**Background**

Home gardeners who pot and sow on a patio need a standing-height bench that also stores what the job uses: compost, pots, hand tools and seed. We want a potting bench with a cupboard, drawers and a raised shelf unit at the back of the worktop. It is sold flat-packed and stands outdoors against a house or shed wall.

**Goals**

- Working height 800 to 1,000 mm.
- Closed space for a tall sprayer or an upright bag: at least 550 mm wide and 600 mm high.
- Loads: worktop 40 kg with at most 3 mm of sag; cupboard floor 25 kg; cupboard shelf 12 kg; each large drawer 4 kg; each tool hook 1.5 kg.
- Large drawers open at least 230 mm, do not drop out, and need at most 50 N when loaded.
- Cupboard doors open at least 110 degrees.
- A pull of 80 N at the very top must not tip the bench or break the shelf unit off.

**Constraints**

- At most 1,400 mm wide, 600 mm deep and 1,850 mm high, over handles, hooks and fixings.
- At most 45 kg, for two people to carry.
- No packed piece or panel over 1,300 x 600 mm; home assembly with hand tools.
- Rain, wet soil and seasonal damp; at least 70 mm clear beneath the body.
- 3,000 a year. Factory cost about 110 euros, for a shop price near 300.
- The maker is a garden furniture factory with sawing, planing, moulding, CNC routing, turning, gluing and finishing. Its suppliers cover timber, boards, hardware, sheet metal, wire, castings, plastics, glass, plating and powder coating.

# The design

**What the loads ask for**

I rate the bench above the brief: 500 N on the worktop, 300 N on the cupboard floor, 150 N on the shelf, 50 N in each large drawer, 20 N on each hook, and 100 N pulling at the top. Damp matters as much as load. Softwood moves about 0.2 to 0.3 % across the grain for each point of moisture, so ten points make a wide drawer front grow by 2 to 3 %.

**Cupboard beside drawers**

A row of drawers above a full-width cupboard looks tidy. But a 202 mm drawer opening and its 33 mm rail would leave 513 mm of the 748 mm front opening, and the tall sprayer needs 600. So the cupboard stands on the left, 609 mm wide, and three drawers stack in a 420 mm bay on the right. With the shelf out, 713 mm stays clear between the door catches.

The worktop is at 910 mm. The upper unit rises 741 mm above it, to 1,651 mm, with three seed drawers, three cubbies and a top shelf.

**A light, cheap timber**

Acacia lasts well, but at about 750 kg/m³ against 450 it would take a 40 kg bench well past 45 kg, and its price does not fit the cost. I use spruce, which mills sell mixed with fir, under a grey outdoor stain. The back panels, divider panel and drawer bottoms are 4 mm exterior plywood. The seed drawers' sides and backs are 12 mm plywood, as they fit too closely for solid wood. Most frame members are 33 x 20 mm, so one planed section serves many pieces.

**Frames that fit the carton**

The sides, divider and doors are glued frames with grooved edges and stub tenons. A one-piece back would be 1,088 x 814 mm, too wide for the pack, so it becomes two frames, each 407 mm high, one on the other. They also brace the bench against racking. The largest packed panel is then the worktop, 1,133 x 495 mm.

The front frame is dowelled together at home. Two posts, two rear legs and both legs of the divider reach the ground and hold the body 81 mm clear.

**A worktop that can swell**

One glued panel 1,133 mm wide would grow by more than 20 mm. Twelve planks run front to back instead, 15 mm thick, with 3.5 mm seams. A 5 mm tongue closes each seam and stops short of the front edge.

A 50 kg bag lying on four planks puts 125 N on each. Over 450 mm between front and back rails, a 93.5 x 15 mm plank sags 5FL³/384EI = 0.6 mm at E = 10 GPa. The front rail and the batten behind it, 45 x 33 mm together, take 250 N over 609 mm and add at most FL³/48EI = 0.9 mm. With the bag at the front edge they take up to 500 N and sag 1.7 mm. The battens also rest on the divider.

**Drawers on waxed wood**

Ball-bearing slides run more easily, but three pairs cost money and grit gets into their races. The boxes slide on waxed wooden runners, with 2 mm of play on each side. The fronts have 3 mm, so the guides touch first. Above the deep drawer there is 9 mm of room, and 7 mm above the others, which allows at least 3.3 % of swelling.

Wax wears off, and wood on wood would then need a pull of about 70 N. So polyethylene strips, 2 mm thick, lie under the sides and on their ears. Glue doesn't hold on polyethylene, so they are screwed, with the heads sunk 0.3 mm. The sides are cut back by the strips' 2 mm, and so are the backs, which would otherwise rub on the runners.

A drawn drawer tips. Ears at the rear of its sides then bear on the wood above, and after 260 mm they meet two screwed blocks. Undo the blocks and the drawer comes out. The seed drawers work in a similar way, on cleats, and open 68 mm.

**Doors and shelf**

Each door is 300 x 742 x 18 mm and hangs on two butt hinges. Magnetic catches at top and bottom, 15 N each, stop it and hold it flat. Small blocks centre the magnets on their strikes.

The shelf lies on four 5 mm pins, at any of three heights. Each of its rails carries 75 N over 631 mm and sags about 0.9 mm.

**Why it must be anchored**

At 1,651 mm, 80 N makes 132 Nm. Against 392 N of weight, the front feet would have to stand 0.34 m ahead of the centre of mass. Half of the permitted 600 mm depth is only 0.30 m. So two steel angles tie the upper unit to the wall and a third holds the right front post to the ground.

I size the upper unit's own feet as if the wall gave no help. Two screws rise through the worktop into each upright. At 100 N the rear ones each see 100 x 741 / (2 x 130.5) = 284 N.

**How the pieces are made**

Frame members and planks are cross-cut, routed and drilled in jigs. This asks for round groove ends and pilot holes. The side boards number 21 a bench, 63,000 a year, which justifies buying shiplap moulding that only needs sawing. The door boards are routed. Wide drawer parts are edge-glued, and the knobs are turned in beech.

The hook plate and brackets come from steel strip. The hooks are bent wire, welded to their plate before powder coating. Hinges, catches, strikes, T-bar handles with M4 screws at 96 mm centres, shelf pins, glide strips, dowels, nails and screws are bought.

**Putting it together**

1. The factory glues the sides, divider, backs and doors, fits the runners, screws the glide strips to the drawer sides and nails the worktop to its battens.
2. At home, the front frame is dowelled and glued, and the sides and divider are screwed to it.
3. The floor and the two backs go in, then the shelf.
4. The upper unit, packed in pieces, is put together and screwed to the worktop, which is then fixed on the base.
5. Catches, large drawers with their stops, doors and seed drawers follow.
6. The hooks and brackets go on last, and the bench is anchored.

**Check against the brief**

- Working height: met, 910 mm.
- Tall storage: met with the shelf taken out, 609 mm wide and 713 mm high between catches.
- Worktop: about 1.5 mm of sag by sum at 50 kg, or 1.7 mm at the front edge, against 3 mm; to be tested.
- Floor, shelf and drawer loads: to be tested. The shelf sum gives 0.9 mm.
- Hooks: met by sum, about 50 N/mm² in the wire at 20 N, where S235 yields at 235. With all three loaded, the plate's two screws are pulled with about 35 N each, far less than 13 mm of thread holds in spruce.
- Drawer travel: met, 260 mm, with stops, as long as the right door is shut or no more than square open.
- Drawer pull: to be tested without wax. Drawn right out with 5 kg, the deep drawer weighs 78 N and its ears press up with 38 N. At a friction of 0.25, assumed for polyethylene on dry wood, it needs 0.25 x (78 + 2 x 38) = 39 N. The limit of 50 N is reached at about 0.31, so the test must include grit, and enough wear to show whether the screw heads stay clear of the runners.
- Doors: met, the left opens 188 degrees and the right 172 with the drawers shut. Large drawers left open can stop the right one short of 110.
- Pull at the top: to be tested. It depends on the owner's wall and on how well the brackets are fixed to it, and the upright screws hold in end grain. The carton brings screws and plugs for masonry and timber, and the cleats at the unit's feet, screwed into side grain, must pass alone.
- Size: met, 1,257 mm wide over the brackets, 525 mm deep over the handles, 1,651 mm high.
- Mass: met, rated 40 kg. About 0.073 m³ of spruce makes 33 kg, and plywood and fittings add some 7 kg.
- Packing: met, 1,133 x 495 mm.
- Hand tools: met, as every screw hole in the bench comes drilled. A screwdriver and a hammer do; plugs in masonry also need a drill.
- Ground clearance: met, 81 mm.
- Damp: to be tested. At 3 % a 93.5 mm worktop plank grows 2.8 mm, so the seams are 3.5 mm. Seams of 2 mm would take only 2.1 %, and flat-sawn planks could press together in a long wet spell. The cupboard's floor and shelf have planks nearly as wide and the same seams, and the shelf has 2 mm of room at each end, where its outer planks grow 1.4 mm. The side and door boards grow 2.1 mm into 2.5 mm of room at each lap; 1.5 mm would be too little. In solid wood the seed drawers' 113 mm backs would grow 3.4 mm into 3 mm, and their sides 2.9 mm into 2.5 mm, so both are plywood. Their fronts are solid and grow 1.4 mm between pegs 48 mm apart, so the test must include these joints. Rot is open too: spruce resists it poorly, and the legs' end grain stands on the ground under stain alone. A preservative or feet that keep it dry aren't in the model yet.
- Cost: not costed. Spruce, a shared frame section, bought moulding and wooden runners serve it.

**Open points**

- Holding up release: the test on the cleats, the drawers' pull without wax, the test in the damp, the load tests on worktop, floor, shelf and drawers, the legs' protection from rot, and a costing against 110 euros.

design.py (build123d, millimetres) builds the pieces and their assembly, and ends with product, the parts list, where each made piece names the folder of its shop programs. Its other words: bodies: what moves as one, the first standing still; joins: how the copies of a body hold; joints: a tree, each at 0 in the pose drawn; after: joints that move first; lifts_off: kept on by its weight, or free to be pulled out; stops: copies that meet at the end of a range; order: each copy with the way it comes from, and how far; show: about six seconds of the product at work; carries: the load of its use; yearly: how many are made in a year; spec: the ratings, loads, sizes and flows of such a product. Part 1 of 2:

FILE: design.py
"""Potting bench of grey-stained fir: a cupboard, three drawers, a plank top and a hutch."""
from math import cos, radians, sin

from build123d import *


X, Y, Z = Vector(1, 0, 0), Vector(0, 1, 0), Vector(0, 0, 1)
BOTH = (-1, 1)  # left and right, front and rear, or bottom and top
WIDTH, DEPTH, HEIGHT = 1133, 495, 1651

# Joinery; glue and plywood are of exterior grade. Edges are broken in sanding and drawn sharp
W, T = 33, 20  # face and thickness of the frame stock
GROOVE, TENON = 10, 9.5
PLAY, GLUE_LINE, END_PLAY = 0.4, 0.2, 0.5
BOARD_T, DOOR_PITCH, SIDE_PITCH, LAP, VEE = 8, 71, 72, 6, 0.5  # shiplap boards with a V seam
SWELL = 2.5  # room at each lap, set by shims in the lay-up jig
PLY = 4  # back, divider and drawer bottoms
BOARD_SLOT, PLY_SLOT = BOARD_T + PLAY, PLY + GLUE_LINE
SCREW, CLEAR, PILOT, SMALL_SCREW, SMALL_CLEAR, SMALL_PILOT = 3.5, 4, 2.5, 3, 3.4, 2
M4, M4_CLEAR, TIP_ROOM = 4, 4.5, 0.6
PLATE_SCREW, BOARD_SCREW, SHORT_SCREW, FRAME_SCREW, LONG_SCREW, DEEP_SCREW = 15, 25, 30, 40, 50, 60  # lengths
FITTING_SCREW, CATCH_SCREW, HANDLE_SCREW = 16, 16, 25  # lengths
WASHER_D, WASHER_BORE, WASHER_T, WAVE_T = 9, 4.3, 0.8, 0.5  # plain and wave washers for M4
BRADS = {"Top": (1.6, 40), "Stiffener": (1.6, 30), "Kicker": (1.6, 30), "Floor": (1.2, 25), "Shelf": (1.2, 20)}
DOWEL, PEG, DOWEL_L, DOWEL_PITCH = 8, 6, 30, 16

# Carcass; y = 0 is the face of the front frame
WORK_Z, TOP_T, OVERHANG, LOW = 910, 15, 2.5, 81
HIGH = WORK_Z - TOP_T
SILL, LINTEL, MID_Z = LOW + W, HIGH - W, (LOW + HIGH) / 2
OUT_X, REAR_Y = WIDTH / 2 - OVERHANG, DEPTH - 2 * OVERHANG
POST_IN, SIDE_IN, SIDE_X, BACK_IN = OUT_X - W, OUT_X - T, OUT_X - T / 2, REAR_Y - T
BAY_W, BAY_LOW_H, BAY_H = 420, 278, 202  # drawer openings
BAY_X, BAY_LEFT = POST_IN - BAY_W / 2, POST_IN - BAY_W
OPENINGS = (BAY_LOW_H, BAY_H, BAY_H)
LEDGES = (SILL, SILL + BAY_LOW_H + W, LINTEL - BAY_H)  # the levels that the drawers slide on
CROSS_Z = [z - W / 2 for z in LEDGES[1:]]
MULLION_X, DIVIDER_X = BAY_LEFT - W / 2, BAY_LEFT - T / 2
JAMB_X = {-1: -POST_IN, 1: BAY_LEFT - W}
CUPBOARD_X, CUPBOARD_W = (JAMB_X[-1] + JAMB_X[1]) / 2, JAMB_X[1] - JAMB_X[-1]
FRONT_SCREW_PITCH, TOP_SCREW_PITCH, TOP_SCREW_Z = 329, 423, HIGH - 10
FRONT_SCREW_Z = [MID_Z + i * FRONT_SCREW_PITCH for i in (-1, 0, 1)]
TOP_SCREW_X = [i * TOP_SCREW_PITCH for i in (-1, 0, 1)]

# Sides, divider and back
SIDE_Y, SIDE_RAIL_L = (W + REAR_Y) / 2, REAR_Y - 3 * W
SIDE_SILL_W = 37
SIDE_STILE_Y, SIDE_OPENING = (SIDE_RAIL_L + W) / 2, LINTEL - LOW - SIDE_SILL_W
MUNTIN_T = 6
LEFT_TOP_BOARD = SIDE_OPENING + 2 * GROOVE - 10 * SIDE_PITCH - SWELL
DIVIDER_W = 40
DIVIDER_RAIL_L = BACK_IN - T - 2 * DIVIDER_W
DIVIDER_STILE_Y = (DIVIDER_RAIL_L + DIVIDER_W) / 2
BACK_H, BACK_RAIL_L = MID_Z - LOW, 2 * (SIDE_IN - W)
BACK_SCREW_Z = (90, BACK_H - 90)
BACK_RAIL_SCREW = 12  # from the rail's plain edge

# Worktop, floor and shelf
TOP_PLANK_W, SEAM = 93.5, 3.5  # the seams leave the planks room to swell
TONGUE_T, TONGUE_W, TONGUE_STOP, TONGUE_R = 5, 8, 14, 6.5  # a tongue closes each seam of the top, which drains to the rear
TOP_END_W = (WIDTH - 10 * TOP_PLANK_W - 11 * SEAM) / 2
TOP_PLANK_X = [(i - 4.5) * (TOP_PLANK_W + SEAM) for i in range(10)]
TOP_END_X = (WIDTH - TOP_END_W) / 2
TOP_NAIL_X = [-502, *TOP_PLANK_X, 494]  # the outer ones miss the groove and the kicker's dowels
BATTEN_T = 25
PLANK_T, NARROW, WIDE = 10, 70.5, 91.5
FLOOR_L, FLOOR_BATTEN_Z = BACK_IN - T, SILL - PLANK_T - T / 2
FLOOR_BATTEN_Y = (T + W / 2, BACK_IN - W / 2)
FLOOR_FIX_X = (-240, 0, 240)
FLOOR_X = [CUPBOARD_X + s * (WIDE + 1.5 * SEAM + NARROW / 2 + i * (NARROW + SEAM)) for s in BOTH for i in range(3)[::s]]
FLOOR_WIDE_X = (WIDE + SEAM) / 2
NOTCH_PLAY, NOTCH_R = 1.5, 3.5
NOTCH = W - T + NOTCH_PLAY
FLOOR_NAILS = [(x, y) for y, middle in zip(FLOOR_BATTEN_Y, (80, FLOOR_WIDE_X))  # at the front they miss the catches' block
               for x in FLOOR_X + [CUPBOARD_X + s * middle for s in BOTH]]
SHELF_Z, SHELF_Y, SHELF_D, SHELF_L = 451, 251.5, 433, 631
SHELF_RAIL_W, SHELF_RAIL_H, SHELF_LIP, SHELF_NAIL_IN = 36, 25, 12, 25
SHELF_PLANK_L, SHELF_END_W, SHELF_TOP = SHELF_D - 2 * SHELF_LIP - PLAY, (SHELF_L - 6 * NARROW - 7 * SEAM) / 2, SHELF_Z + SHELF_RAIL_H
SHELF_X = [CUPBOARD_X + (i - 2.5) * (NARROW + SEAM) for i in range(6)]
SHELF_WIDE_X = [CUPBOARD_X + s * (SHELF_L - SHELF_END_W) / 2 for s in BOTH]
PIN, PIN_HOLE, PIN_IN, PIN_OUT, PIN_BACK_X = 5, 5.1, 14, 11, -533  # plain 5 mm shelf pins, which are moved by hand
PIN_Y = (43, 447)
PIN_PITCH = 100
PIN_Z = [SHELF_Z - PIN / 2 + i * PIN_PITCH for i in (-1, 0, 1)]
BACK_RAIL_Z = (LOW + W / 2, MID_Z - W / 2, MID_Z + W / 2, HIGH - W / 2)
BACK_RAIL_SCREWS = (  # into the divider, the floor and the worktop
    [(DIVIDER_X, LOW + BACK_RAIL_SCREW)] + [(CUPBOARD_X + x, FLOOR_BATTEN_Z) for x in FLOOR_FIX_X],
    [(DIVIDER_X, MID_Z - BACK_RAIL_SCREW)],
    [(DIVIDER_X, MID_Z + BACK_RAIL_SCREW)],
    [(x, TOP_SCREW_Z) for x in TOP_SCREW_X])

# Doors; their angles count from shut
DOOR_T, DOOR_GAP, DOOR_OPEN = 18, 3, {-1: 117, 1: 102}
DOOR_LIMIT = {-1: 188, 1: 172.5}  # the left door meets its post, the right one the handles
DOOR_W, DOOR_H = (CUPBOARD_W - 3 * DOOR_GAP) / 2, LINTEL - SILL - 2 * DOOR_GAP
DOOR_RAIL_L, DOOR_TOP_BOARD = DOOR_W - 2 * W, DOOR_H - 2 * (W - GROOVE) + LAP - 9 * DOOR_PITCH - SWELL
KNUCKLE, HINGE_PIN, HINGE_L, LEAF_W, LEAF_T = 5, 2.5, 50, 17, 1.4
HINGE_Z, HINGE_SCREW_Y, HINGE_SCREW_Z = (-270, 270), 9, (-16, 16)
KNOB_Z, KNOB_D, KNOB_NECK_D, KNOB_COLLAR, KNOB_COVE_R, KNOB_RIM_R, KNOB_RIM_ANGLE = 97, 34, 14, 3, 4, 4, 150
KNOB_FOOT_R, KNOB_UNDER = KNOB_NECK_D / 2 + KNOB_COVE_R, KNOB_COLLAR + 2 * KNOB_COVE_R
KNOB_DOME_R = KNOB_RIM_R + (KNOB_D / 2 - KNOB_RIM_R) / sin(radians(KNOB_RIM_ANGLE))
KNOB_H = KNOB_UNDER + KNOB_RIM_R + KNOB_DOME_R + (KNOB_DOME_R - KNOB_RIM_R) * cos(radians(KNOB_RIM_ANGLE))
STRIKE_L, STRIKE_H, STRIKE_T, STRIKE_PITCH, STRIKE_IN = 44, 13, 1.5, 30, 8
STRIKE_X, STRIKE_Z = DOOR_W / 2 - W, DOOR_H / 2 - STRIKE_IN
CATCH_L, CATCH_BODY_L, CATCH_D, CATCH_H, CATCH_FLANGE, CATCH_PITCH = 46, 30, 15, 13, 3.5, 39
POLE_L, POLE_T, POLE_H, POLE_OUT = 25, 1.5, 8, 1
CATCH_X, CATCH_Y = W + DOOR_GAP / 2, DOOR_T + STRIKE_T + POLE_OUT + CATCH_D / 2
BLOCK_L, BLOCK_W = 130, 18  # one block carries each pair of catches
CATCH_RISE = DOOR_GAP + STRIKE_IN - CATCH_H / 2  # the blocks centre the magnets on the strikes, which bridge both poles

# Drawers, on waxed runners
FRONT_T, REVEAL, DRAWER_GAP, DRAWER_OUT, TRAVEL = 16, 3, 2, (170, 120, 60), 260  # the reveal is wider than the guides' play
HEADROOM = {BAY_LOW_H: 9, BAY_H: 7}  # lets fronts and sides swell 3.3 % in wet weather
WALL, BOTTOM_Z, BOTTOM_IN, TAIL = 12, 10, 5, 10
BOX_W, BOX_L, SIDE_DROP, JOINT_IN, FRONT_PEG_IN = 404, 420, 47, 32, 11
EAR_Y, EAR_R = W + T + TRAVEL - FRONT_T, 7
GLIDE_T, GLIDE_IN = 2, 1  # plastic strips under the sides and on their ears; they end short of the stops
GLIDE_L, EAR_GLIDE_L = BOX_L - 2 * GLIDE_IN, BOX_L - EAR_Y - 2 * GLIDE_IN
GLIDE_SCREW_X, GLIDE_SCREW_Y, EAR_SCREW_Y = 1.5, (-190, 0, 190), (-45, 45)  # from a strip's middle; outward, to miss the bottom's groove
GLIDE_SINK = 0.3  # keeps the screws' heads off the runners
RUNNER_LEDGE, RUNNER_LIP_H = 27, 10
RUNNER_LIP = {-1: (BAY_W - BOX_W) / 2 - DRAWER_GAP, 1: (BAY_W - BOX_W) / 2 - DRAWER_GAP + W - T}
RUNNER_SCREW_Y = {-1: (T + DIVIDER_W / 2, BACK_IN - DIVIDER_W / 2), 1: (SIDE_Y - 150, SIDE_Y + 150)}
GUIDE_X, STOP_IN = BOX_W / 2 + DRAWER_GAP, DRAWER_GAP + WALL / 2
STOP_X = [BAY_X + s * (GUIDE_X - STOP_IN) for s in BOTH]  # in line with the drawers' sides
IN_STOP_Y, OUT_STOP_Y = FRONT_T + BOX_L + DOWEL / 2, W + T / 2
OUT_STOP_X = {-1: BAY_LEFT + W / 2, 1: SIDE_IN - W / 2}  # on the divider's leg and on the right stile
OUT_STOP_Z = [z + h - W / 2 for z, h in zip(LEDGES, OPENINGS)]
HANDLE_Z = {h: (DRAWER_GAP + h - HEADROOM[h]) / 2 for h in OPENINGS}
HANDLE_L, HANDLE_D, HANDLE_PITCH = 150, 10, 96  # M4 screws at the standard 96 centres
POST_D, POST_L, EDGE = 8, 22, 0.5
POST_THREAD = 12

# Hutch; its own y = 0 is the front of the uprights, its z = 0 the worktop
HUTCH_H, HUTCH_D, HUTCH_T, HUTCH_IN, CLIP = HEIGHT - WORK_Z, 145, 15, 534, 50
HUTCH_Y, CLEAT, FOOT_W, BACKBOARD_T = REAR_Y - HUTCH_D, 20, 28, 12
CUBBY_D, CUBBY_W = HUTCH_D - CLEAT - BACKBOARD_T, (2 * HUTCH_IN - 2 * HUTCH_T) / 3
CUBBY_X = [i * (CUBBY_W + HUTCH_T) for i in (-1, 0, 1)]
PARTITION_X = [s * (CUBBY_W + HUTCH_T) / 2 for s in BOTH]
TOP_SHELF_Z, CUBBY_Z, TRAY_Z, LOWER_BOARD_Z, LOWER_BOARD_H, TOP_BOARD_H = 619, 376, 238, 352, 135, 120
CLEAT_Z = [z - CLEAT / 2 for z in (TRAY_Z, CUBBY_Z, TOP_SHELF_Z)]
CLEAT_X = HUTCH_IN - CLEAT / 2
CLEAT_SCREW_Y = (-40, 25)  # staggered, so that screws from both sides of a partition miss each other
FOOT_CROSS_Y, FOOT_DOWN_Y, PARTITION_SCREW_Y, CUBBY_SCREW_X = 20, 40, 35, 100
UPRIGHT_X = HUTCH_IN + HUTCH_T / 2
UPRIGHT_SCREW_Y = [HUTCH_D / 2 + s * 58 for s in BOTH]  # up through the worktop; they take the hutch's tipping load
TOP_BOARD_SCREW_Z, LOWER_BOARD_SCREW_Z = (TOP_SHELF_Z + 11, HUTCH_H - 18), (CUBBY_Z + HUTCH_T / 2, 459)
TOP_SHELF_SCREWS = [(x, s * PARTITION_SCREW_Y) for x in PARTITION_X for s in BOTH]
LOWER_BOARD_SCREWS = [(x, z) for x in PARTITION_X for z in LOWER_BOARD_SCREW_Z] + [
    (x + s * CUBBY_SCREW_X, LOWER_BOARD_SCREW_Z[0]) for x in CUBBY_X for s in BOTH]
STIFFENER_NAIL_Z = (100, 300, 560)
BATTEN_Y = (T + BATTEN_T / 2, *[HUTCH_Y + HUTCH_D / 2 + s * FOOT_DOWN_Y for s in BOTH])
KICKER_Y, KICKER_L = (BATTEN_Y[0] + BATTEN_Y[1]) / 2, BATTEN_Y[1] - BATTEN_Y[0] - BATTEN_T
KICKER_OFFSET = 6  # of its dowels from the drawer's side, so that they miss the hutch's screw
TRAY_FRONT_W, TRAY_FRONT_H, TRAY_FRONT_TOP, SCOOP_W, SCOOP_H = 363, 155, 115, 126, 21
TRAY_W, TRAY_L = CUBBY_W - 2 * DRAWER_GAP, 122  # the small drawers' boxes
TRAY_BACK_ROOM, TRAY_SIDE_ROOM = 3, 2.5  # under the kicker and under the stops; too little for solid wood to swell
TRAY_KICKER_L, TRAY_KICKER_H, TRAY_KICKER_NAIL_Y = 75, 22, 18  # lower than the cleats, so that a drawer tips on its middle
TRAY_STOP_L, TRAY_STOP_SCREW_Y, TRAY_STOP_Z = 32, -7, CLEAT_Z[1] - CLEAT  # its screw is staggered like the cleats'
TRAY_BACK_H, TRAY_SIDE_H = CUBBY_Z - TRAY_KICKER_H - TRAY_BACK_ROOM - TRAY_Z, TRAY_STOP_Z - CLEAT / 2 - TRAY_SIDE_ROOM - TRAY_Z
TRAY_TRAVEL = TRAY_L - TAIL - WALL - TRAY_STOP_L
TRAY_SHIFT = HUTCH_IN + HUTCH_T - TRAY_FRONT_W / 2 - CUBBY_X[2]  # the outer fronts cover the uprights

# Hooks and brackets
SHEET, BRACKET_T, BRACKET_R = 1.9, 3, 3
BRACKET_L, BRACKET_W, BRACKET_HOLE, BRACKET_HOLES = 72, 20, 5, (22, 52)  # the screws and plugs for wall and ground come in the carton and aren't drawn
WALL_Y, WALL_BRACKET_Z, FOOT_BRACKET_Y = HUTCH_D + OVERHANG, 620, 22
RACK_L, RACK_H, RACK_R, RACK_Z, RACK_HOLE, HOOK_PITCH = 190, 32, 3, HIGH - 16, 4.6, 75
HOOK_D, HOOK_R, HOOK_SHANK, HOOK_TIP, HOOK_Z = 4, 15, 34, 6, 885

STANDING = (Align.CENTER, Align.CENTER, Align.MIN)
HANGING = (Align.CENTER, Align.CENTER, Align.MAX)


def facing(way, points):
    """Places for holes or fasteners that go in along `way`."""
    return [Plane(point, z_dir=-way).location for point in points]


def drill(way, points, d, depth):
    with Locations(*facing(way, points)):
        Hole(d / 2, depth)


def pilot(way, points, reach, d=PILOT):
    drill(way, points, d, reach + TIP_ROOM)


def countersunk(way, points, through, d=CLEAR, head=2 * SCREW):
    with Locations(*facing(way, points)):
        CounterSinkHole(d / 2, head / 2, through + 1, 90)


def dowel_pair(at, across):
    return [Vector(at) + across * s * DOWEL_PITCH / 2 for s in BOTH]


def dowel_holes(way, at, across):
    drill(way, dowel_pair(at, across), DOWEL, DOWEL_L / 2 + 1)


# Frame members: x along the frame, y through it, z up

def stile(length, slot, hand, w=W, t=T, leg=0):
    """Stands at the side `hand` of a frame; its groove faces the middle and ends above the leg."""
    with BuildPart() as p:
        Box(w, t, length, align=STANDING)
        with BuildSketch(Plane.YZ.offset(-hand * w / 2)):
            SlotCenterPoint((0, (leg + length) / 2), (0, leg), slot)
        extrude(amount=hand * GROOVE, mode=Mode.SUBTRACT)
    return p.part


def rail(length, slot, edges, w=W, t=T):
    """Stub tenons at both ends, and a groove in the bottom (-1) or top (1) edge."""
    with BuildPart() as p:
        Box(length, t, w)
        Box(length + 2 * TENON, slot - GLUE_LINE, w)
        with Locations(*[(0, 0, e * w / 2) for e in edges]):
            Box(2 * length, slot, 2 * GROOVE, mode=Mode.SUBTRACT)
    return p.part


def make_board(opening, pitch, low=0, high=None):
    """Shiplap; its weather side lies on the groove's wall at -y. The first and last of a stack may be ripped to `low` or `high`."""
    half, cover, length = BOARD_T / 2, pitch - SWELL, opening + 2 * (GROOVE - END_PLAY)
    with BuildPart() as p:
        with BuildSketch(Plane.YZ.shift_origin((0, -PLAY / 2, 0))) as s:
            Polygon((-half, 0), (0, 0), (0, LAP), (half, LAP), (half, cover + LAP), (0, cover + LAP), (0, cover), (-half, cover), align=None)
            chamfer([v for v in s.vertices() if abs(v.X) > half / 2 and (v.Y > low or not low)], VEE)
            with Locations((0, low)):
                Rectangle(BOARD_T, (high or cover + LAP) - low, align=(Align.CENTER, Align.MIN), mode=Mode.INTERSECT)
        extrude(amount=length / 2, both=True)
    return p.part


def panel(opening_w, opening_h):
    with BuildPart() as p:
        Box(opening_w + 2 * (GROOVE - END_PLAY), PLY, opening_h + 2 * GROOVE - END_PLAY, align=STANDING)
    return p.part


# Front frame

def make_post(hand):
    inner, rail_y = -hand * W / 2, (T - W) / 2
    with BuildPart() as p:
        Box(W, W, HIGH, align=STANDING)
        for z in [LOW + W / 2, HIGH - W / 2] + (CROSS_Z if hand > 0 else []):
            dowel_holes(hand * X, (inner, rail_y, z), Z)
        countersunk(Y, [(hand * (W - T) / 2, -W / 2, z) for z in FRONT_SCREW_Z], W)
        if hand < 0:
            pilot(-X, [(inner, HINGE_SCREW_Y - W / 2, MID_Z + h + z) for h in HINGE_Z for z in HINGE_SCREW_Z], FITTING_SCREW - LEAF_T, SMALL_PILOT)
        else:
            pilot(-X, [(W / 2, FOOT_BRACKET_Y - W / 2, z) for z in BRACKET_HOLES], PLATE_SCREW - BRACKET_T)
    return p.part


def front_rail(length):
    with BuildPart() as p:
        Box(length, T, W)
        for s in BOTH:
            dowel_holes(-s * X, (s * length / 2, 0, 0), Z)
    return p.part


def make_top_rail():
    with BuildPart() as p:
        add(front_rail(2 * POST_IN))
        dowel_holes(Z, (MULLION_X, 0, -W / 2), X)
        countersunk(Y, [(x, -T / 2, TOP_SCREW_Z - HIGH + W / 2) for x in TOP_SCREW_X], T)
    return p.part


def make_bottom_rail():
    with BuildPart() as p:
        add(front_rail(2 * POST_IN))
        dowel_holes(-Z, (MULLION_X, 0, W / 2), X)
        drill(-Y, [(CUPBOARD_X + x, T / 2, FLOOR_BATTEN_Z - LOW - W / 2) for x in FLOOR_FIX_X], PEG, DOWEL_L / 2 + 0.5)
    return p.part


def make_drawer_rail():
    return front_rail(BAY_W)


def make_mullion():
    length = LINTEL - SILL
    with BuildPart() as p:
        Box(W, T, length)
        for s in BOTH:
            dowel_holes(-s * Z, (0, 0, s * length / 2), X)
        for z in CROSS_Z:
            dowel_holes(-X, (W / 2, 0, z - MID_Z), Z)
        countersunk(Y, [(DIVIDER_X - MULLION_X, -T / 2, z - MID_Z) for z in FRONT_SCREW_Z], T)
        pilot(X, [(-W / 2, HINGE_SCREW_Y - T / 2, h + z) for h in HINGE_Z for z in HINGE_SCREW_Z], FITTING_SCREW - LEAF_T, SMALL_PILOT)
    return p.part


# Sides and divider: their own x runs to the rear, their y to the left

def make_side_stile(hand):
    with BuildPart() as p:
        add(stile(HIGH - LOW, BOARD_SLOT, -1))
        pilot(X, [(-W / 2, 0, z - LOW) for z in FRONT_SCREW_Z], LONG_SCREW - W)
        if hand < 0:
            drill(Y, [(PIN_Y[0] - 1.5 * W, -T / 2, z - LOW) for z in PIN_Z], PIN_HOLE, PIN_IN)
        else:
            pilot(-Y, [(OUT_STOP_Y - 1.5 * W, T / 2, z - LOW) for z in OUT_STOP_Z], LONG_SCREW - W)
    return p.part


def make_rear_leg(hand):
    with BuildPart() as p:
        add(stile(HIGH, BOARD_SLOT, 1, leg=LOW))
        countersunk(hand * Y, [((W - T) / 2, -hand * T / 2, foot + z) for foot in (LOW, MID_Z) for z in BACK_SCREW_Z], T)
    return p.part


def make_left_top_rail():
    return rail(SIDE_RAIL_L, BOARD_SLOT, [-1])


def make_left_bottom_rail():
    return rail(SIDE_RAIL_L, BOARD_SLOT, [1], SIDE_SILL_W)


def make_muntin():  # a lath across the inside of the left boards, which keeps them at their pitch
    with BuildPart() as p:
        Box(W, MUNTIN_T, SIDE_OPENING - 2 * END_PLAY, align=(Align.CENTER, Align.MAX, Align.CENTER))
    return p.part

def make_right_top_rail():
    with BuildPart() as p:
        add(make_left_top_rail())
        pilot(Y, [(s * HOOK_PITCH / 2, -T / 2, RACK_Z - HIGH + W / 2) for s in BOTH], PLATE_SCREW - SHEET)
    return p.part


def make_runner_rail(edges, w):
    """The right side's bottom and middle rails, which carry the runners."""
    with BuildPart() as p:
        add(rail(SIDE_RAIL_L, BOARD_SLOT, edges, w))
        pilot(-Y, [(y - SIDE_Y, T / 2, (W - w) / 2) for y in RUNNER_SCREW_Y[1]], DEEP_SCREW - RUNNER_LEDGE - RUNNER_LIP[1])
    return p.part


def make_divider_leg(end):
    centre = REAR_Y / 2 + end * DIVIDER_STILE_Y
    with BuildPart() as p:
        add(stile(LINTEL, PLY_SLOT, end, DIVIDER_W, leg=LOW))
        heights = FRONT_SCREW_Z if end < 0 else [LOW + BACK_RAIL_SCREW, MID_Z - BACK_RAIL_SCREW, MID_Z + BACK_RAIL_SCREW]
        pilot(-end * X, [(end * DIVIDER_W / 2, 0, z) for z in heights], FRAME_SCREW - T)
        pilot(Y, [(0, -T / 2, z - W / 2) for z in LEDGES], LONG_SCREW - RUNNER_LEDGE - RUNNER_LIP[-1])
        drill(-Y, [(PIN_Y[end > 0] - centre, T / 2, z) for z in PIN_Z], PIN_HOLE, PIN_IN)
        if end < 0:
            pilot(Y, [(OUT_STOP_Y - centre, -T / 2, z) for z in OUT_STOP_Z], LONG_SCREW - W)
    return p.part


def make_divider_rail():
    return rail(DIVIDER_RAIL_L, PLY_SLOT, [1])


def make_divider_panel():
    return panel(DIVIDER_RAIL_L, LINTEL - W - SILL)

def make_runner(hand):
    """Its origin lies at the rear end, where the ledge meets the lip that guides the drawer."""
    lip, length = RUNNER_LIP[hand], BACK_IN - (T if hand < 0 else W)
    with BuildPart() as p:
        with BuildSketch(Plane.XZ):
            Polygon(*[(hand * x, z) for x, z in [(-RUNNER_LEDGE, -W), (lip, -W), (lip, RUNNER_LIP_H), (0, RUNNER_LIP_H), (0, 0), (-RUNNER_LEDGE, 0)]], align=None)
        extrude(amount=length, dir=-Y)
        countersunk(hand * X, [(-hand * RUNNER_LEDGE, y - BACK_IN, -W / 2) for y in RUNNER_SCREW_Y[hand]], RUNNER_LEDGE + lip)
        drill(-Z, [(-hand * STOP_IN, IN_STOP_Y - BACK_IN, 0)], DOWEL, DOWEL_L / 2)
    return p.part


def make_stop(w, length, h, screw_y=0):  # the strip above keeps it from turning; with its screw undone, the drawer comes out
    with BuildPart() as p:
        Box(w, length, h)
        countersunk(X, [(-w / 2, screw_y, 0)], w)
    return p.part


# Back: two framed panels, one on the other

def make_back_stile(foot=None):
    """The left ones, which stand at the level `foot`, have holes for the shelf's pin."""
    with BuildPart() as p:
        add(stile(BACK_H, PLY_SLOT, -1))
        pilot(X, [(-W / 2, 0, z) for z in BACK_SCREW_Z], FRAME_SCREW - T)
        if foot:
            drill(Y, [(PIN_BACK_X + SIDE_IN - W / 2, -T / 2, z - foot) for z in PIN_Z if foot < z < foot + BACK_H], PIN_HOLE, PIN_IN)
    return p.part


def make_back_rail(level):
    with BuildPart() as p:
        add(rail(BACK_RAIL_L, PLY_SLOT, [-1 if level % 2 else 1]))
        countersunk(-Y, [(x, T / 2, z - BACK_RAIL_Z[level]) for x, z in BACK_RAIL_SCREWS[level]], T)
    return p.part


def make_back_panel():
    return panel(BACK_RAIL_L, BACK_H - 2 * W)


# Worktop, floor and shelf

def make_plank(w, length, t=PLANK_T):
    with BuildPart() as p:
        Box(w, length, t, align=HANGING)
    return p.part


def make_top_plank(w=TOP_PLANK_W, groove=True, tongue=True):
    root = (-w / 2, TONGUE_STOP - DEPTH / 2)
    with BuildPart() as p:
        add(make_plank(w, DEPTH, TOP_T))
        if tongue:  # on the left edge, stopped short of the front
            with BuildSketch(Plane.XY.offset(-TOP_T / 2)) as s:
                Rectangle(w, DEPTH)
                with Locations(root):
                    Rectangle(TONGUE_W, DEPTH - TONGUE_STOP, align=(Align.MAX, Align.MIN))
                fillet(s.vertices().sort_by_distance(root)[0], TONGUE_R)
            extrude(amount=TONGUE_T / 2, both=True)
        if groove:  # in the right edge
            with BuildSketch(Plane.YZ.offset(w / 2)):
                SlotCenterPoint((DEPTH / 2, -TOP_T / 2), (root[1] - TONGUE_R, -TOP_T / 2), TONGUE_T + PLAY)
            extrude(amount=-TONGUE_W, mode=Mode.SUBTRACT)
    return p.part


def make_top_end_plank(hand):
    with BuildPart() as p:
        add(make_top_plank(TOP_END_W, groove=hand < 0, tongue=hand > 0))
        drill(-Z, [(hand * (HUTCH_IN - FOOT_W / 2 - TOP_END_X), y - REAR_Y / 2, 0) for y in BATTEN_Y[1:]], CLEAR, TOP_T)
        countersunk(Z, [(hand * (UPRIGHT_X - TOP_END_X), HUTCH_Y + y - REAR_Y / 2, -TOP_T) for y in UPRIGHT_SCREW_Y], TOP_T)
    return p.part


def make_batten(row):
    """Under the worktop: the front one (0) carries the catches, the others (1, 2) the hutch; the kickers lie between 0 and 1."""
    with BuildPart() as p:
        Box(2 * ((SIDE_IN if row else POST_IN) - SEAM), BATTEN_T, W, align=HANGING)
        if row != 1:
            way = Y if row == 0 else -Y
            pilot(way, [Vector(x, 0, TOP_SCREW_Z - HIGH) - way * BATTEN_T / 2 for x in TOP_SCREW_X], FRAME_SCREW - T)
        if row != 2:
            way = -Y if row == 0 else Y
            for x in STOP_X:
                dowel_holes(way, Vector(x - KICKER_OFFSET, 0, -W / 2) - way * BATTEN_T / 2, Z)
        if row == 0:
            pilot(Z, [(CUPBOARD_X + s * CATCH_X + e * CATCH_PITCH / 2, CATCH_Y - BATTEN_Y[0], -W) for s in BOTH for e in BOTH],
                  CATCH_SCREW - CATCH_FLANGE - CATCH_RISE, SMALL_PILOT)
        else:
            pilot(-Z, [(s * (HUTCH_IN - FOOT_W / 2), 0, 0) for s in BOTH], DEEP_SCREW - CLEAT - TOP_T)
    return p.part


def make_kicker():  # over each side of the top drawer, to keep it from tipping
    with BuildPart() as p:
        Box(BATTEN_T, KICKER_L, W, align=HANGING)
        for s in BOTH:
            dowel_holes(-s * Y, (-KICKER_OFFSET / 2, s * KICKER_L / 2, -W / 2), Z)
    return p.part


def notched_plank(w, across, along):
    with BuildPart() as p:
        add(make_plank(w, FLOOR_L))
        with BuildSketch():
            with Locations((-w / 2, -FLOOR_L / 2)):
                RectangleRounded(2 * across, 2 * along, NOTCH_R)
        extrude(amount=-PLANK_T, mode=Mode.SUBTRACT)
    return p.part


def make_floor_corner_plank():  # clears the post
    return notched_plank(NARROW, NOTCH, NOTCH)


def make_floor_middle_plank():  # clears the catches' block
    return notched_plank(WIDE, (BLOCK_L - SEAM) / 2 + NOTCH_PLAY, BLOCK_W + NOTCH_PLAY)


def make_catch_block(h):
    with BuildPart() as p:
        Box(BLOCK_L, BLOCK_W, h, align=(Align.CENTER, Align.MIN, Align.MAX))
        drill(-Z, [(s * CATCH_X + e * CATCH_PITCH / 2, CATCH_Y - T, 0) for s in BOTH for e in BOTH], SMALL_PILOT, h + 1)
    return p.part


def make_floor_batten(end):  # dowelled at the front (-1), screwed at the rear (1)
    with BuildPart() as p:
        Box(CUPBOARD_W - 2 * SEAM, W, T)
        points = [(x, end * W / 2, 0) for x in FLOOR_FIX_X]
        if end < 0:
            drill(Y, points, PEG, DOWEL_L / 2 + 1)
        else:
            pilot(-Y, points, FRAME_SCREW - T)
    return p.part


def make_shelf_rail():
    with BuildPart() as p:
        Box(SHELF_L, SHELF_RAIL_W, SHELF_RAIL_H, align=(Align.CENTER, Align.MIN, Align.MIN))
        with Locations((0, SHELF_LIP, SHELF_RAIL_H)):  # rebate for the planks
            Box(SHELF_L, SHELF_RAIL_W, PLANK_T, align=(Align.CENTER, Align.MIN, Align.MAX), mode=Mode.SUBTRACT)
    return p.part


# Doors: `hand` is the side of the hinges

def make_hinge_stile():
    with BuildPart() as p:
        add(stile(DOOR_H, BOARD_SLOT, -1, t=DOOR_T))
        countersunk(X, [(-W / 2, 0, z) for z in (W / 2, DOOR_H - W / 2)], W - GROOVE)
        pilot(X, [(-W / 2, HINGE_SCREW_Y - DOOR_T / 2, DOOR_H / 2 + h + z) for h in HINGE_Z for z in HINGE_SCREW_Z], FITTING_SCREW - LEAF_T, SMALL_PILOT)
    return p.part


def make_knob_stile(hand):
    with BuildPart() as p:
        add(stile(DOOR_H, BOARD_SLOT, -hand, t=DOOR_T))
        countersunk(hand * X, [(-hand * W / 2, 0, z) for z in (W / 2, DOOR_H - W / 2)], W - GROOVE)
        countersunk(-Y, [(0, DOOR_T / 2, DOOR_H / 2 + KNOB_Z)], DOOR_T)
        pilot(-Y, [(hand * (W - STRIKE_PITCH) / 2, DOOR_T / 2, DOOR_H / 2 + s * STRIKE_Z) for s in BOTH], FITTING_SCREW - STRIKE_T, SMALL_PILOT)
    return p.part


def make_door_rail(hand):
    """A top rail; turned over, it is the other door's bottom rail."""
    with BuildPart() as p:
        add(rail(DOOR_RAIL_L, BOARD_SLOT, [-1], t=DOOR_T))
        for s in BOTH:
            pilot(-s * X, [(s * (DOOR_RAIL_L / 2 + TENON), 0, 0)], LONG_SCREW - W + TENON)
        pilot(-Y, [(-hand * (STRIKE_X - STRIKE_PITCH / 2), DOOR_T / 2, STRIKE_Z - (DOOR_H - W) / 2)], FITTING_SCREW - STRIKE_T, SMALL_PILOT)
    return p.part


def make_knob():
    with BuildPart() as p:
        with BuildSketch(Plane.XZ):
            with BuildLine():
                foot = Polyline((0, KNOB_H), (0, 0), (KNOB_FOOT_R, 0), (KNOB_FOOT_R, KNOB_COLLAR))
                cove = JernArc(foot @ 1, (-1, 0), KNOB_COVE_R, -180)
                under = Line(cove @ 1, (KNOB_D / 2 - KNOB_RIM_R, KNOB_UNDER))
                rim = JernArc(under @ 1, under % 1, KNOB_RIM_R, KNOB_RIM_ANGLE)
                JernArc(rim @ 1, rim % 1, KNOB_DOME_R, 180 - KNOB_RIM_ANGLE)
            make_face()
        revolve(axis=Axis.Z)
        pilot(Z, [(0, 0, 0)], SHORT_SCREW - DOOR_T)
    return p.part


# Drawers: y = 0 is the back of the front, z = 0 the runners

def joint_heights(side_h):
    inset = min(JOINT_IN, round(side_h / 4))
    return inset, side_h - inset


def make_box_side(hand, length, h, ear=0):
    with BuildPart() as p:
        Box(WALL, length, h + ear, align=(Align.CENTER, Align.MIN, Align.MIN))
        with Locations((-hand * WALL / 2, length / 2, BOTTOM_Z)):
            Box(2 * BOTTOM_IN, length, PLY + PLAY, align=STANDING, mode=Mode.SUBTRACT)
        drill(Y, [(0, 0, z) for z in joint_heights(h)], PEG, DOWEL_L - FRONT_PEG_IN + 1)
        countersunk(-hand * X, [(hand * WALL / 2, length - TAIL - WALL / 2, z) for z in joint_heights(h)], WALL)
    return p.part


def make_box_back(box_w, h, side_h):
    length = box_w - 2 * WALL
    with BuildPart() as p:
        Box(length, WALL, h, align=STANDING)
        with Locations((0, -WALL / 2, BOTTOM_Z)):
            Box(length, 2 * BOTTOM_IN, PLY + PLAY, align=STANDING, mode=Mode.SUBTRACT)
        for s in BOTH:
            pilot(-s * X, [(s * length / 2, 0, z) for z in joint_heights(side_h)], SHORT_SCREW - WALL)
    return p.part


def make_box_bottom(box_w, length):
    tongue = BOTTOM_IN - END_PLAY
    with BuildPart() as p:
        Box(box_w - 2 * WALL + 2 * tongue, length - TAIL - WALL + 2 * tongue, PLY, align=STANDING)
    return p.part


def box_front(w, h, top, box_w, side_h, shift=0):
    with BuildPart() as p:
        with Locations((shift, 0, top)):
            Box(w, FRONT_T, h, align=(Align.CENTER, Align.MAX, Align.MAX))
        with BuildSketch(Plane.XZ):
            with Locations((0, BOTTOM_Z + (PLY + PLAY) / 2)):
                SlotCenterToCenter(box_w - 2 * (WALL - BOTTOM_IN), PLY + PLAY)
        extrude(amount=BOTTOM_IN, mode=Mode.SUBTRACT)
        drill(-Y, [(s * (box_w - WALL) / 2, 0, z) for s in BOTH for z in joint_heights(side_h)], PEG, FRONT_PEG_IN + 0.5)
    return p.part


def make_drawer_front(opening):  # the deep drawer's front, sides and back are edge-glued board, drawn without its joints
    top = opening - HEADROOM[opening]
    with BuildPart() as p:
        add(box_front(BAY_W - 2 * REVEAL, top - DRAWER_GAP, top, BOX_W, opening - SIDE_DROP))
        drill(-Y, [(s * HANDLE_PITCH / 2, 0, HANDLE_Z[opening]) for s in BOTH], M4_CLEAR, FRONT_T)
    return p.part


def make_drawer_side(hand, opening):  # rises to an ear at the rear, which bears on the runner above and meets the stops
    root = (EAR_Y, opening - SIDE_DROP)
    with BuildPart() as p:
        add(make_box_side(hand, BOX_L, opening - SIDE_DROP, ear=SIDE_DROP - HEADROOM[opening]))
        with BuildSketch(Plane.YZ) as s:
            Polygon((0, opening - SIDE_DROP), root, (EAR_Y, opening), (0, opening), align=None)
            fillet(s.vertices().sort_by_distance(root)[0], EAR_R)
        extrude(amount=WALL, both=True, mode=Mode.SUBTRACT)
        with Locations((0, 0, 0), (0, 0, opening - HEADROOM[opening])):  # room for the glide strips
            Box(2 * WALL, 3 * BOX_L, 2 * GLIDE_T, mode=Mode.SUBTRACT)
        reach = FITTING_SCREW + GLIDE_SINK - GLIDE_T
        pilot(Z, [(hand * GLIDE_SCREW_X, BOX_L / 2 + y, GLIDE_T) for y in GLIDE_SCREW_Y], reach, SMALL_PILOT)
        pilot(-Z, [(hand * GLIDE_SCREW_X, (EAR_Y + BOX_L) / 2 + y, opening - HEADROOM[opening] - GLIDE_T) for y in EAR_SCREW_Y], reach, SMALL_PILOT)
    return p.part


def make_drawer_back(opening):
    with BuildPart() as p:
        add(make_box_back(BOX_W, opening - SIDE_DROP, opening - SIDE_DROP))
        Box(BOX_W, 2 * WALL, 2 * GLIDE_T, mode=Mode.SUBTRACT)  # clears the runners
    return p.part


def make_tray_front(bay):
    shift = bay * TRAY_SHIFT
    with BuildPart() as p:
        add(box_front(TRAY_FRONT_W, TRAY_FRONT_H, TRAY_FRONT_TOP, TRAY_W, TRAY_SIDE_H, shift))
        with BuildSketch(Plane.XZ):
            with BuildLine():
                scoop = SagittaArc((shift - SCOOP_W / 2, TRAY_FRONT_TOP), (shift + SCOOP_W / 2, TRAY_FRONT_TOP), -SCOOP_H)
                Line(scoop @ 1, scoop @ 0)
            make_face()
        extrude(amount=FRONT_T, dir=-Y, mode=Mode.SUBTRACT)
    return p.part


def make_tray_kicker():  # under the middle of a cubby shelf; the small drawer's back slides along it
    with BuildPart() as p:
        Box(CLEAT, TRAY_KICKER_L, TRAY_KICKER_H, align=HANGING)
    return p.part


# Hutch

def cleat_screws(hand, x, z):
    """Where a cleat's screws cross the plane x, on the wall at the side `hand` of a bay."""
    return [(x, CUBBY_D / 2 - hand * y, z) for y in CLEAT_SCREW_Y]


def tray_stop_pilot(hand, x, z):
    pilot(hand * X, [(x, TRAY_STOP_L / 2 + hand * TRAY_STOP_SCREW_Y, z)], FRAME_SCREW - FOOT_W)

def make_upright(hand):
    inner = -hand * HUTCH_T / 2
    with BuildPart() as p:
        with BuildSketch(Plane.YZ):
            Polygon((0, 0), (HUTCH_D, 0), (HUTCH_D, HUTCH_H), (CLIP, HUTCH_H), (0, HUTCH_H - CLIP), align=None)
        extrude(amount=HUTCH_T / 2, both=True)
        for z in CLEAT_Z:
            pilot(hand * X, cleat_screws(hand, inner, z), SHORT_SCREW - CLEAT)
        tray_stop_pilot(hand, inner, TRAY_STOP_Z)
        pilot(Z, [(0, y, 0) for y in UPRIGHT_SCREW_Y], FRAME_SCREW - TOP_T)
        countersunk(-hand * X, [(-inner, HUTCH_D / 2 + s * FOOT_CROSS_Y, CLEAT / 2) for s in BOTH], HUTCH_T)
        pilot(-hand * X, [(-inner, WALL_Y - y, WALL_BRACKET_Z) for y in BRACKET_HOLES], PLATE_SCREW - BRACKET_T)
    return p.part


def make_stiffener():
    with BuildPart() as p:
        Box(CLEAT, CLEAT, TOP_SHELF_Z + TOP_BOARD_H - CLEAT, align=STANDING)
        pilot(Y, [(0, -CLEAT / 2, z - CLEAT) for z in TOP_BOARD_SCREW_Z + LOWER_BOARD_SCREW_Z], BOARD_SCREW - BACKBOARD_T)
    return p.part


def make_foot_cleat():
    with BuildPart() as p:
        Box(FOOT_W, HUTCH_D, CLEAT)
        pilot(X, [(-FOOT_W / 2, s * FOOT_CROSS_Y, 0) for s in BOTH], FRAME_SCREW - HUTCH_T)
        countersunk(-Z, [(0, s * FOOT_DOWN_Y, CLEAT / 2) for s in BOTH], CLEAT)
    return p.part


def make_cleat(top=False):
    with BuildPart() as p:
        Box(CLEAT, CUBBY_D, CLEAT)
        countersunk(-X, [(CLEAT / 2, y, 0) for y in CLEAT_SCREW_Y], CLEAT)
        if top:
            pilot(-Z, [(0, 0, CLEAT / 2)], SHORT_SCREW - HUTCH_T)
    return p.part


def make_partition():
    foot = TRAY_Z - CLEAT
    with BuildPart() as p:
        Box(HUTCH_T, CUBBY_D, TOP_SHELF_Z - foot, align=(Align.CENTER, Align.MIN, Align.MIN))
        for hand in BOTH:
            for z in CLEAT_Z[:2]:
                pilot(hand * X, cleat_screws(hand, -hand * HUTCH_T / 2, z - foot), SHORT_SCREW - CLEAT)
            tray_stop_pilot(hand, -hand * HUTCH_T / 2, TRAY_STOP_Z - foot)
        pilot(-Z, [(0, CUBBY_D / 2 + s * PARTITION_SCREW_Y, TOP_SHELF_Z - foot) for s in BOTH], FRAME_SCREW - HUTCH_T)
        pilot(-Y, [(0, CUBBY_D, z - foot) for z in LOWER_BOARD_SCREW_Z], SHORT_SCREW - BACKBOARD_T)
    return p.part


def make_top_shelf():
    with BuildPart() as p:
        Box(2 * HUTCH_IN, CUBBY_D, HUTCH_T, align=STANDING)
        countersunk(-Z, [(x, y, HUTCH_T) for x, y in TOP_SHELF_SCREWS + [(s * CLEAT_X, 0) for s in BOTH]], HUTCH_T)
    return p.part


def make_cubby_shelf():
    with BuildPart() as p:
        Box(CUBBY_W - 2 * END_PLAY, CUBBY_D, HUTCH_T, align=STANDING)
        pilot(-Y, [(s * CUBBY_SCREW_X, CUBBY_D / 2, HUTCH_T / 2) for s in BOTH], SHORT_SCREW - BACKBOARD_T)
    return p.part


def backboard(foot, h, screw_z):
    with BuildPart() as p:
        Box(2 * HUTCH_IN, BACKBOARD_T, h, align=STANDING)
        countersunk(Y, [(s * CLEAT_X, -BACKBOARD_T / 2, z - foot) for s in BOTH for z in screw_z], BACKBOARD_T)
    return p.part


def make_top_backboard():
    return backboard(TOP_SHELF_Z, TOP_BOARD_H, TOP_BOARD_SCREW_Z)

def make_lower_backboard():
    with BuildPart() as p:
        add(backboard(LOWER_BOARD_Z, LOWER_BOARD_H, LOWER_BOARD_SCREW_Z))
        countersunk(-Y, [(x, BACKBOARD_T / 2, z - LOWER_BOARD_Z) for x, z in LOWER_BOARD_SCREWS], BACKBOARD_T)
    return p.part


# Hooks and brackets

def make_bracket():
    with BuildPart() as p:
        with BuildSketch(Plane.XZ) as s:
            Polygon((0, 0), (BRACKET_L, 0), (BRACKET_L, BRACKET_T), (BRACKET_T, BRACKET_T), (BRACKET_T, BRACKET_L), (0, BRACKET_L), align=None)
            fillet(s.vertices().sort_by_distance((0, 0, 0))[1], BRACKET_R)
            fillet(s.vertices().sort_by_distance((0, 0, 0))[0], BRACKET_R + BRACKET_T)
        extrude(amount=BRACKET_W / 2, both=True)
        fillet([e for e in p.edges() if e.length < 2 * BRACKET_T and e.center().length > BRACKET_L], BRACKET_T)
        countersunk(-X, [(BRACKET_T, 0, z) for z in BRACKET_HOLES], BRACKET_T, BRACKET_HOLE)
        countersunk(-Z, [(BRACKET_HOLES[1], 0, BRACKET_T)], BRACKET_T, BRACKET_HOLE)
    return p.part


def make_hook_plate():
    with BuildPart() as p:
        with BuildSketch():
            RectangleRounded(RACK_L, RACK_H, RACK_R)
        extrude(amount=SHEET)
        countersunk(-Z, [(s * HOOK_PITCH / 2, 0, SHEET) for s in BOTH], SHEET, RACK_HOLE)
    return p.part


def make_hook():
    with BuildPart() as p:
        with BuildLine(Plane.XZ):
            Line((0, 0), (0, -HOOK_SHANK))
            ThreePointArc((0, -HOOK_SHANK), (HOOK_R, -HOOK_SHANK - HOOK_R), (2 * HOOK_R, -HOOK_SHANK))
            Line((2 * HOOK_R, -HOOK_SHANK), (2 * HOOK_R, HOOK_TIP - HOOK_SHANK))
        with BuildSketch():
            Circle(HOOK_D / 2)
        sweep()
        chamfer(p.faces().filter_by(GeomType.PLANE).edges(), EDGE)
    return p.part


# Bought parts

def turned(*outline):
    with BuildPart() as p:
        with BuildSketch(Plane.XZ):
            Polygon(*outline, align=None)
        revolve(axis=Axis.Z)
    return p.part


def make_wood_screw(length, d=SCREW):
    with BuildPart() as p:
        add(turned((0, 0), (d, 0), (d / 2, -d / 2), (d / 2, 1.2 * d - length), (0.15, -length), (0, -length)))
        for angle in (0, 90):  # cross recess
            Box(d, d / 5, d / 2, rotation=(0, 0, angle), mode=Mode.SUBTRACT)
    return p.part


def make_catch_screw():
    return turned((0, 2.4), (1.8, 2.4), (2.75, 1.4), (2.75, 0), (1.45, 0), (1.45, 2.3 - CATCH_SCREW), (0.3, -CATCH_SCREW), (0, -CATCH_SCREW))


def make_handle_screw():
    return turned((0, 3.1), (2.45, 3.1), (4, 1.4), (4, 0), (2, 0), (2, EDGE - HANDLE_SCREW), (1.5, -HANDLE_SCREW), (0, -HANDLE_SCREW))


def make_brad(d, length):
    return turned((0, 0), (0.8 * d, 0), (d / 2, -d), (d / 2, 2 * d - length), (0.1, -length), (0, -length))


def make_shelf_pin():
    r = PIN / 2
    return turned((0, -PIN_IN), (r - EDGE, -PIN_IN), (r, EDGE - PIN_IN), (r, PIN_OUT - EDGE), (r - EDGE, PIN_OUT), (0, PIN_OUT))


def make_handle_bar():
    """A T-bar pull; its two posts stand on z = 0."""
    axis_z, feet = POST_L + HANDLE_D / 2, [(s * HANDLE_PITCH / 2, 0, 0) for s in BOTH]
    with BuildPart() as p:
        with Locations((0, 0, axis_z)):
            Cylinder(HANDLE_D / 2, HANDLE_L, rotation=(0, 90, 0))
        chamfer(p.edges().filter_by(GeomType.CIRCLE), EDGE)
        with Locations(*feet):
            Cylinder(POST_D / 2, axis_z, align=STANDING)
        drill(Z, feet, M4, POST_THREAD)
    return p.part


def make_washer(t):
    return turned((WASHER_BORE / 2, 0), (WASHER_D / 2, 0), (WASHER_D / 2, t), (WASHER_BORE / 2, t))


def make_glide(length, screw_y):
    with BuildPart() as p:
        Box(WALL, length, GLIDE_T, align=STANDING)
        countersunk(Z, [(GLIDE_SCREW_X, y, 0) for y in screw_y], GLIDE_T, SMALL_CLEAR, 2 * (SMALL_SCREW + GLIDE_SINK))
    return p.part


def make_dowel(d):
    r, end = (d - GLUE_LINE / 2) / 2, DOWEL_L / 2
    return turned((0, -end), (r - EDGE, -end), (r, EDGE - end), (r, end - EDGE), (r - EDGE, end), (0, end))


def make_leaf(side):  # of a butt hinge: on the frame (-1), with the pin, or on the door (1)
    third = HINGE_L / 3
    with BuildPart() as p:
        with Locations((side * (DOOR_GAP - LEAF_T) / 2, 0, 0)):
            Box(LEAF_T, LEAF_W + KNUCKLE / 2, HINGE_L, align=(Align.CENTER, Align.MIN, Align.CENTER))
        Cylinder(KNUCKLE / 2, HINGE_L)
        with Locations(*[(0, 0, z) for z in ([0] if side < 0 else [-third, third])]):
            Box(KNUCKLE + PLAY, KNUCKLE + PLAY, third + 0.1, mode=Mode.SUBTRACT)
        if side < 0:
            Cylinder(HINGE_PIN / 2, HINGE_L)
        else:
            Hole(HINGE_PIN / 2 + 0.05)
        countersunk(side * X, [(side * (DOOR_GAP / 2 - LEAF_T), KNUCKLE / 2 + HINGE_SCREW_Y, z) for z in HINGE_SCREW_Z], LEAF_T, SMALL_CLEAR, 2 * SMALL_SCREW)
    return p.part


def make_strike():
    with BuildPart() as p:
        with BuildSketch(Plane.XZ):
            RectangleRounded(STRIKE_L, STRIKE_H, 3)
        extrude(amount=-STRIKE_T)
        countersunk(-Y, [(s * STRIKE_PITCH / 2, STRIKE_T, 0) for s in BOTH], STRIKE_T, SMALL_CLEAR, 2 * SMALL_SCREW)
    return p.part


def make_catch_magnet():
    """The magnet between its pole plates, which stand out of the housing to stop and hold the shut door."""
    with BuildPart() as p:
        with Locations((0, 0, CATCH_H / 2)):
            Box(POLE_L, CATCH_D - 4, POLE_H)
            with Locations(*[(0, -CATCH_D / 2 - POLE_OUT, s * (POLE_H - POLE_T) / 2) for s in BOTH]):
                Box(POLE_L, CATCH_D / 2, POLE_T, align=(Align.CENTER, Align.MIN, Align.CENTER))
    return p.part


def make_catch_housing():
    with BuildPart() as p:
        with BuildSketch():
            RectangleRounded(CATCH_L, CATCH_D, 2)
            with Locations(*[(s * CATCH_PITCH / 2, 0) for s in BOTH]):
                SlotOverall(8, 3.2, rotation=90, mode=Mode.SUBTRACT)
        extrude(amount=CATCH_FLANGE)
        Box(CATCH_BODY_L, CATCH_D, CATCH_H, align=STANDING)
        fillet(p.edges().filter_by(Axis.Y).group_by(Axis.Z)[-1], 1.5)
        add(make_catch_magnet(), mode=Mode.SUBTRACT)
    return p.part


# Places
TURN, FLIP = Rot(0, 0, 180), Rot(0, 180, 0)
LEFT, RIGHT = [Pos(s * SIDE_X, SIDE_Y) * Rot(0, 0, 90) for s in BOTH]
DIVIDER = Pos(DIVIDER_X, REAR_Y / 2) * Rot(0, 0, 90)
BACK = Pos(0, REAR_Y - T / 2)
HUTCH = Pos(0, HUTCH_Y, WORK_Z)
PIVOT = {s: Pos(JAMB_X[s] - s * DOOR_GAP / 2, -KNUCKLE / 2, MID_Z) for s in BOTH}
SWUNG = {s: PIVOT[s] * Rot(0, 0, s * DOOR_OPEN[s]) for s in BOTH}
DOOR = {s: SWUNG[s] * Pos(-s * (DOOR_GAP + DOOR_W) / 2, (KNUCKLE + DOOR_T) / 2) for s in BOTH}  # about its middle
HANDED = {-1: Pos(), 1: FLIP}
DRAWERS = [Pos(BAY_X, FRONT_T - out, z) for out, z in zip(DRAWER_OUT, LEDGES)]
TRAYS = [HUTCH * Pos(x, 0, TRAY_Z) for x in CUBBY_X]
BOXES = [(at, BOX_W, BOX_L, h - SIDE_DROP) for at, h in zip(DRAWERS, OPENINGS)] + [(at, TRAY_W, TRAY_L, TRAY_SIDE_H) for at in TRAYS]
HANDLES = [at * Pos(0, -FRONT_T, HANDLE_Z[h]) for at, h in zip(DRAWERS, OPENINGS)]
GLIDES = [at * Pos(s * (BOX_W - WALL) / 2, BOX_L / 2) * (TURN if s < 0 else Pos()) for at in DRAWERS for s in BOTH]
EAR_GLIDES = [at * Pos(s * (BOX_W - WALL) / 2, (EAR_Y + BOX_L) / 2, h - HEADROOM[h]) * (FLIP if s < 0 else TURN * FLIP)
              for at, h in zip(DRAWERS, OPENINGS) for s in BOTH]
CATCHES = [Pos(CUPBOARD_X + s * CATCH_X, CATCH_Y, z) * way for z, way in ((SILL + CATCH_RISE, Pos()), (LINTEL - CATCH_RISE, FLIP)) for s in BOTH]
FRONT_STOPS = [Pos(OUT_STOP_X[s], OUT_STOP_Y, z) * Rot(0, 0, 90 - s * 90) for s in BOTH for z in OUT_STOP_Z]
TRAY_STOPS = [HUTCH * Pos(x + s * (CUBBY_W - FOOT_W) / 2, TRAY_STOP_L / 2, TRAY_STOP_Z) * Rot(0, 0, 90 - s * 90) for x in CUBBY_X for s in BOTH]
TRAY_KICKERS = [HUTCH * Pos(x, CUBBY_D - TRAY_KICKER_L / 2, CUBBY_Z) for x in CUBBY_X]
STRIKES = [DOOR[s] * Pos(-s * STRIKE_X, DOOR_T / 2, e * STRIKE_Z) for s in BOTH for e in BOTH]
FRAME_LEAVES = [PIVOT[s] * Pos(0, 0, z) * HANDED[s] for s in BOTH for z in HINGE_Z]
DOOR_LEAVES = [SWUNG[s] * Pos(0, 0, z) * HANDED[s] for s in BOTH for z in HINGE_Z]
CLEATS = [HUTCH * Pos(x + s * (CUBBY_W - CLEAT) / 2, CUBBY_D / 2, z) * Rot(0, 0, 90 + s * 90) for x in CUBBY_X for s in BOTH for z in CLEAT_Z[:2]]
TOP_CLEATS = [HUTCH * Pos(s * CLEAT_X, CUBBY_D / 2, CLEAT_Z[2]) * Rot(0, 0, 90 + s * 90) for s in BOTH]
FOOT_CLEATS = [HUTCH * Pos(s * (HUTCH_IN - FOOT_W / 2), HUTCH_D / 2, CLEAT / 2) * Rot(0, 0, 90 + s * 90) for s in BOTH]
BRACKETS = [HUTCH * Plane((s * (HUTCH_IN + HUTCH_T), WALL_Y, WALL_BRACKET_Z), s * X, -Y).location for s in BOTH] + [Pos(OUT_X, FOOT_BRACKET_Y)]
SHELF_PINS = facing(-X, [(-SIDE_IN, PIN_Y[0], PIN_Z[1])]) + facing(X, [(BAY_LEFT - T, y, PIN_Z[1]) for y in PIN_Y]) + facing(Y, [(PIN_BACK_X, BACK_IN, PIN_Z[1])])
RACK = Plane((OUT_X, SIDE_Y, RACK_Z), Y, X).location
LEFT_STACK = [LOW + SIDE_SILL_W - GROOVE + i * SIDE_PITCH for i in range(11)]
RIGHT_STACK = LEFT_STACK[:4] + [z - GROOVE + i * SIDE_PITCH for z in LEDGES[1:] for i in range(3)]
DOOR_STACK = [W - GROOVE - LAP - DOOR_H / 2 + i * DOOR_PITCH for i in range(10)]
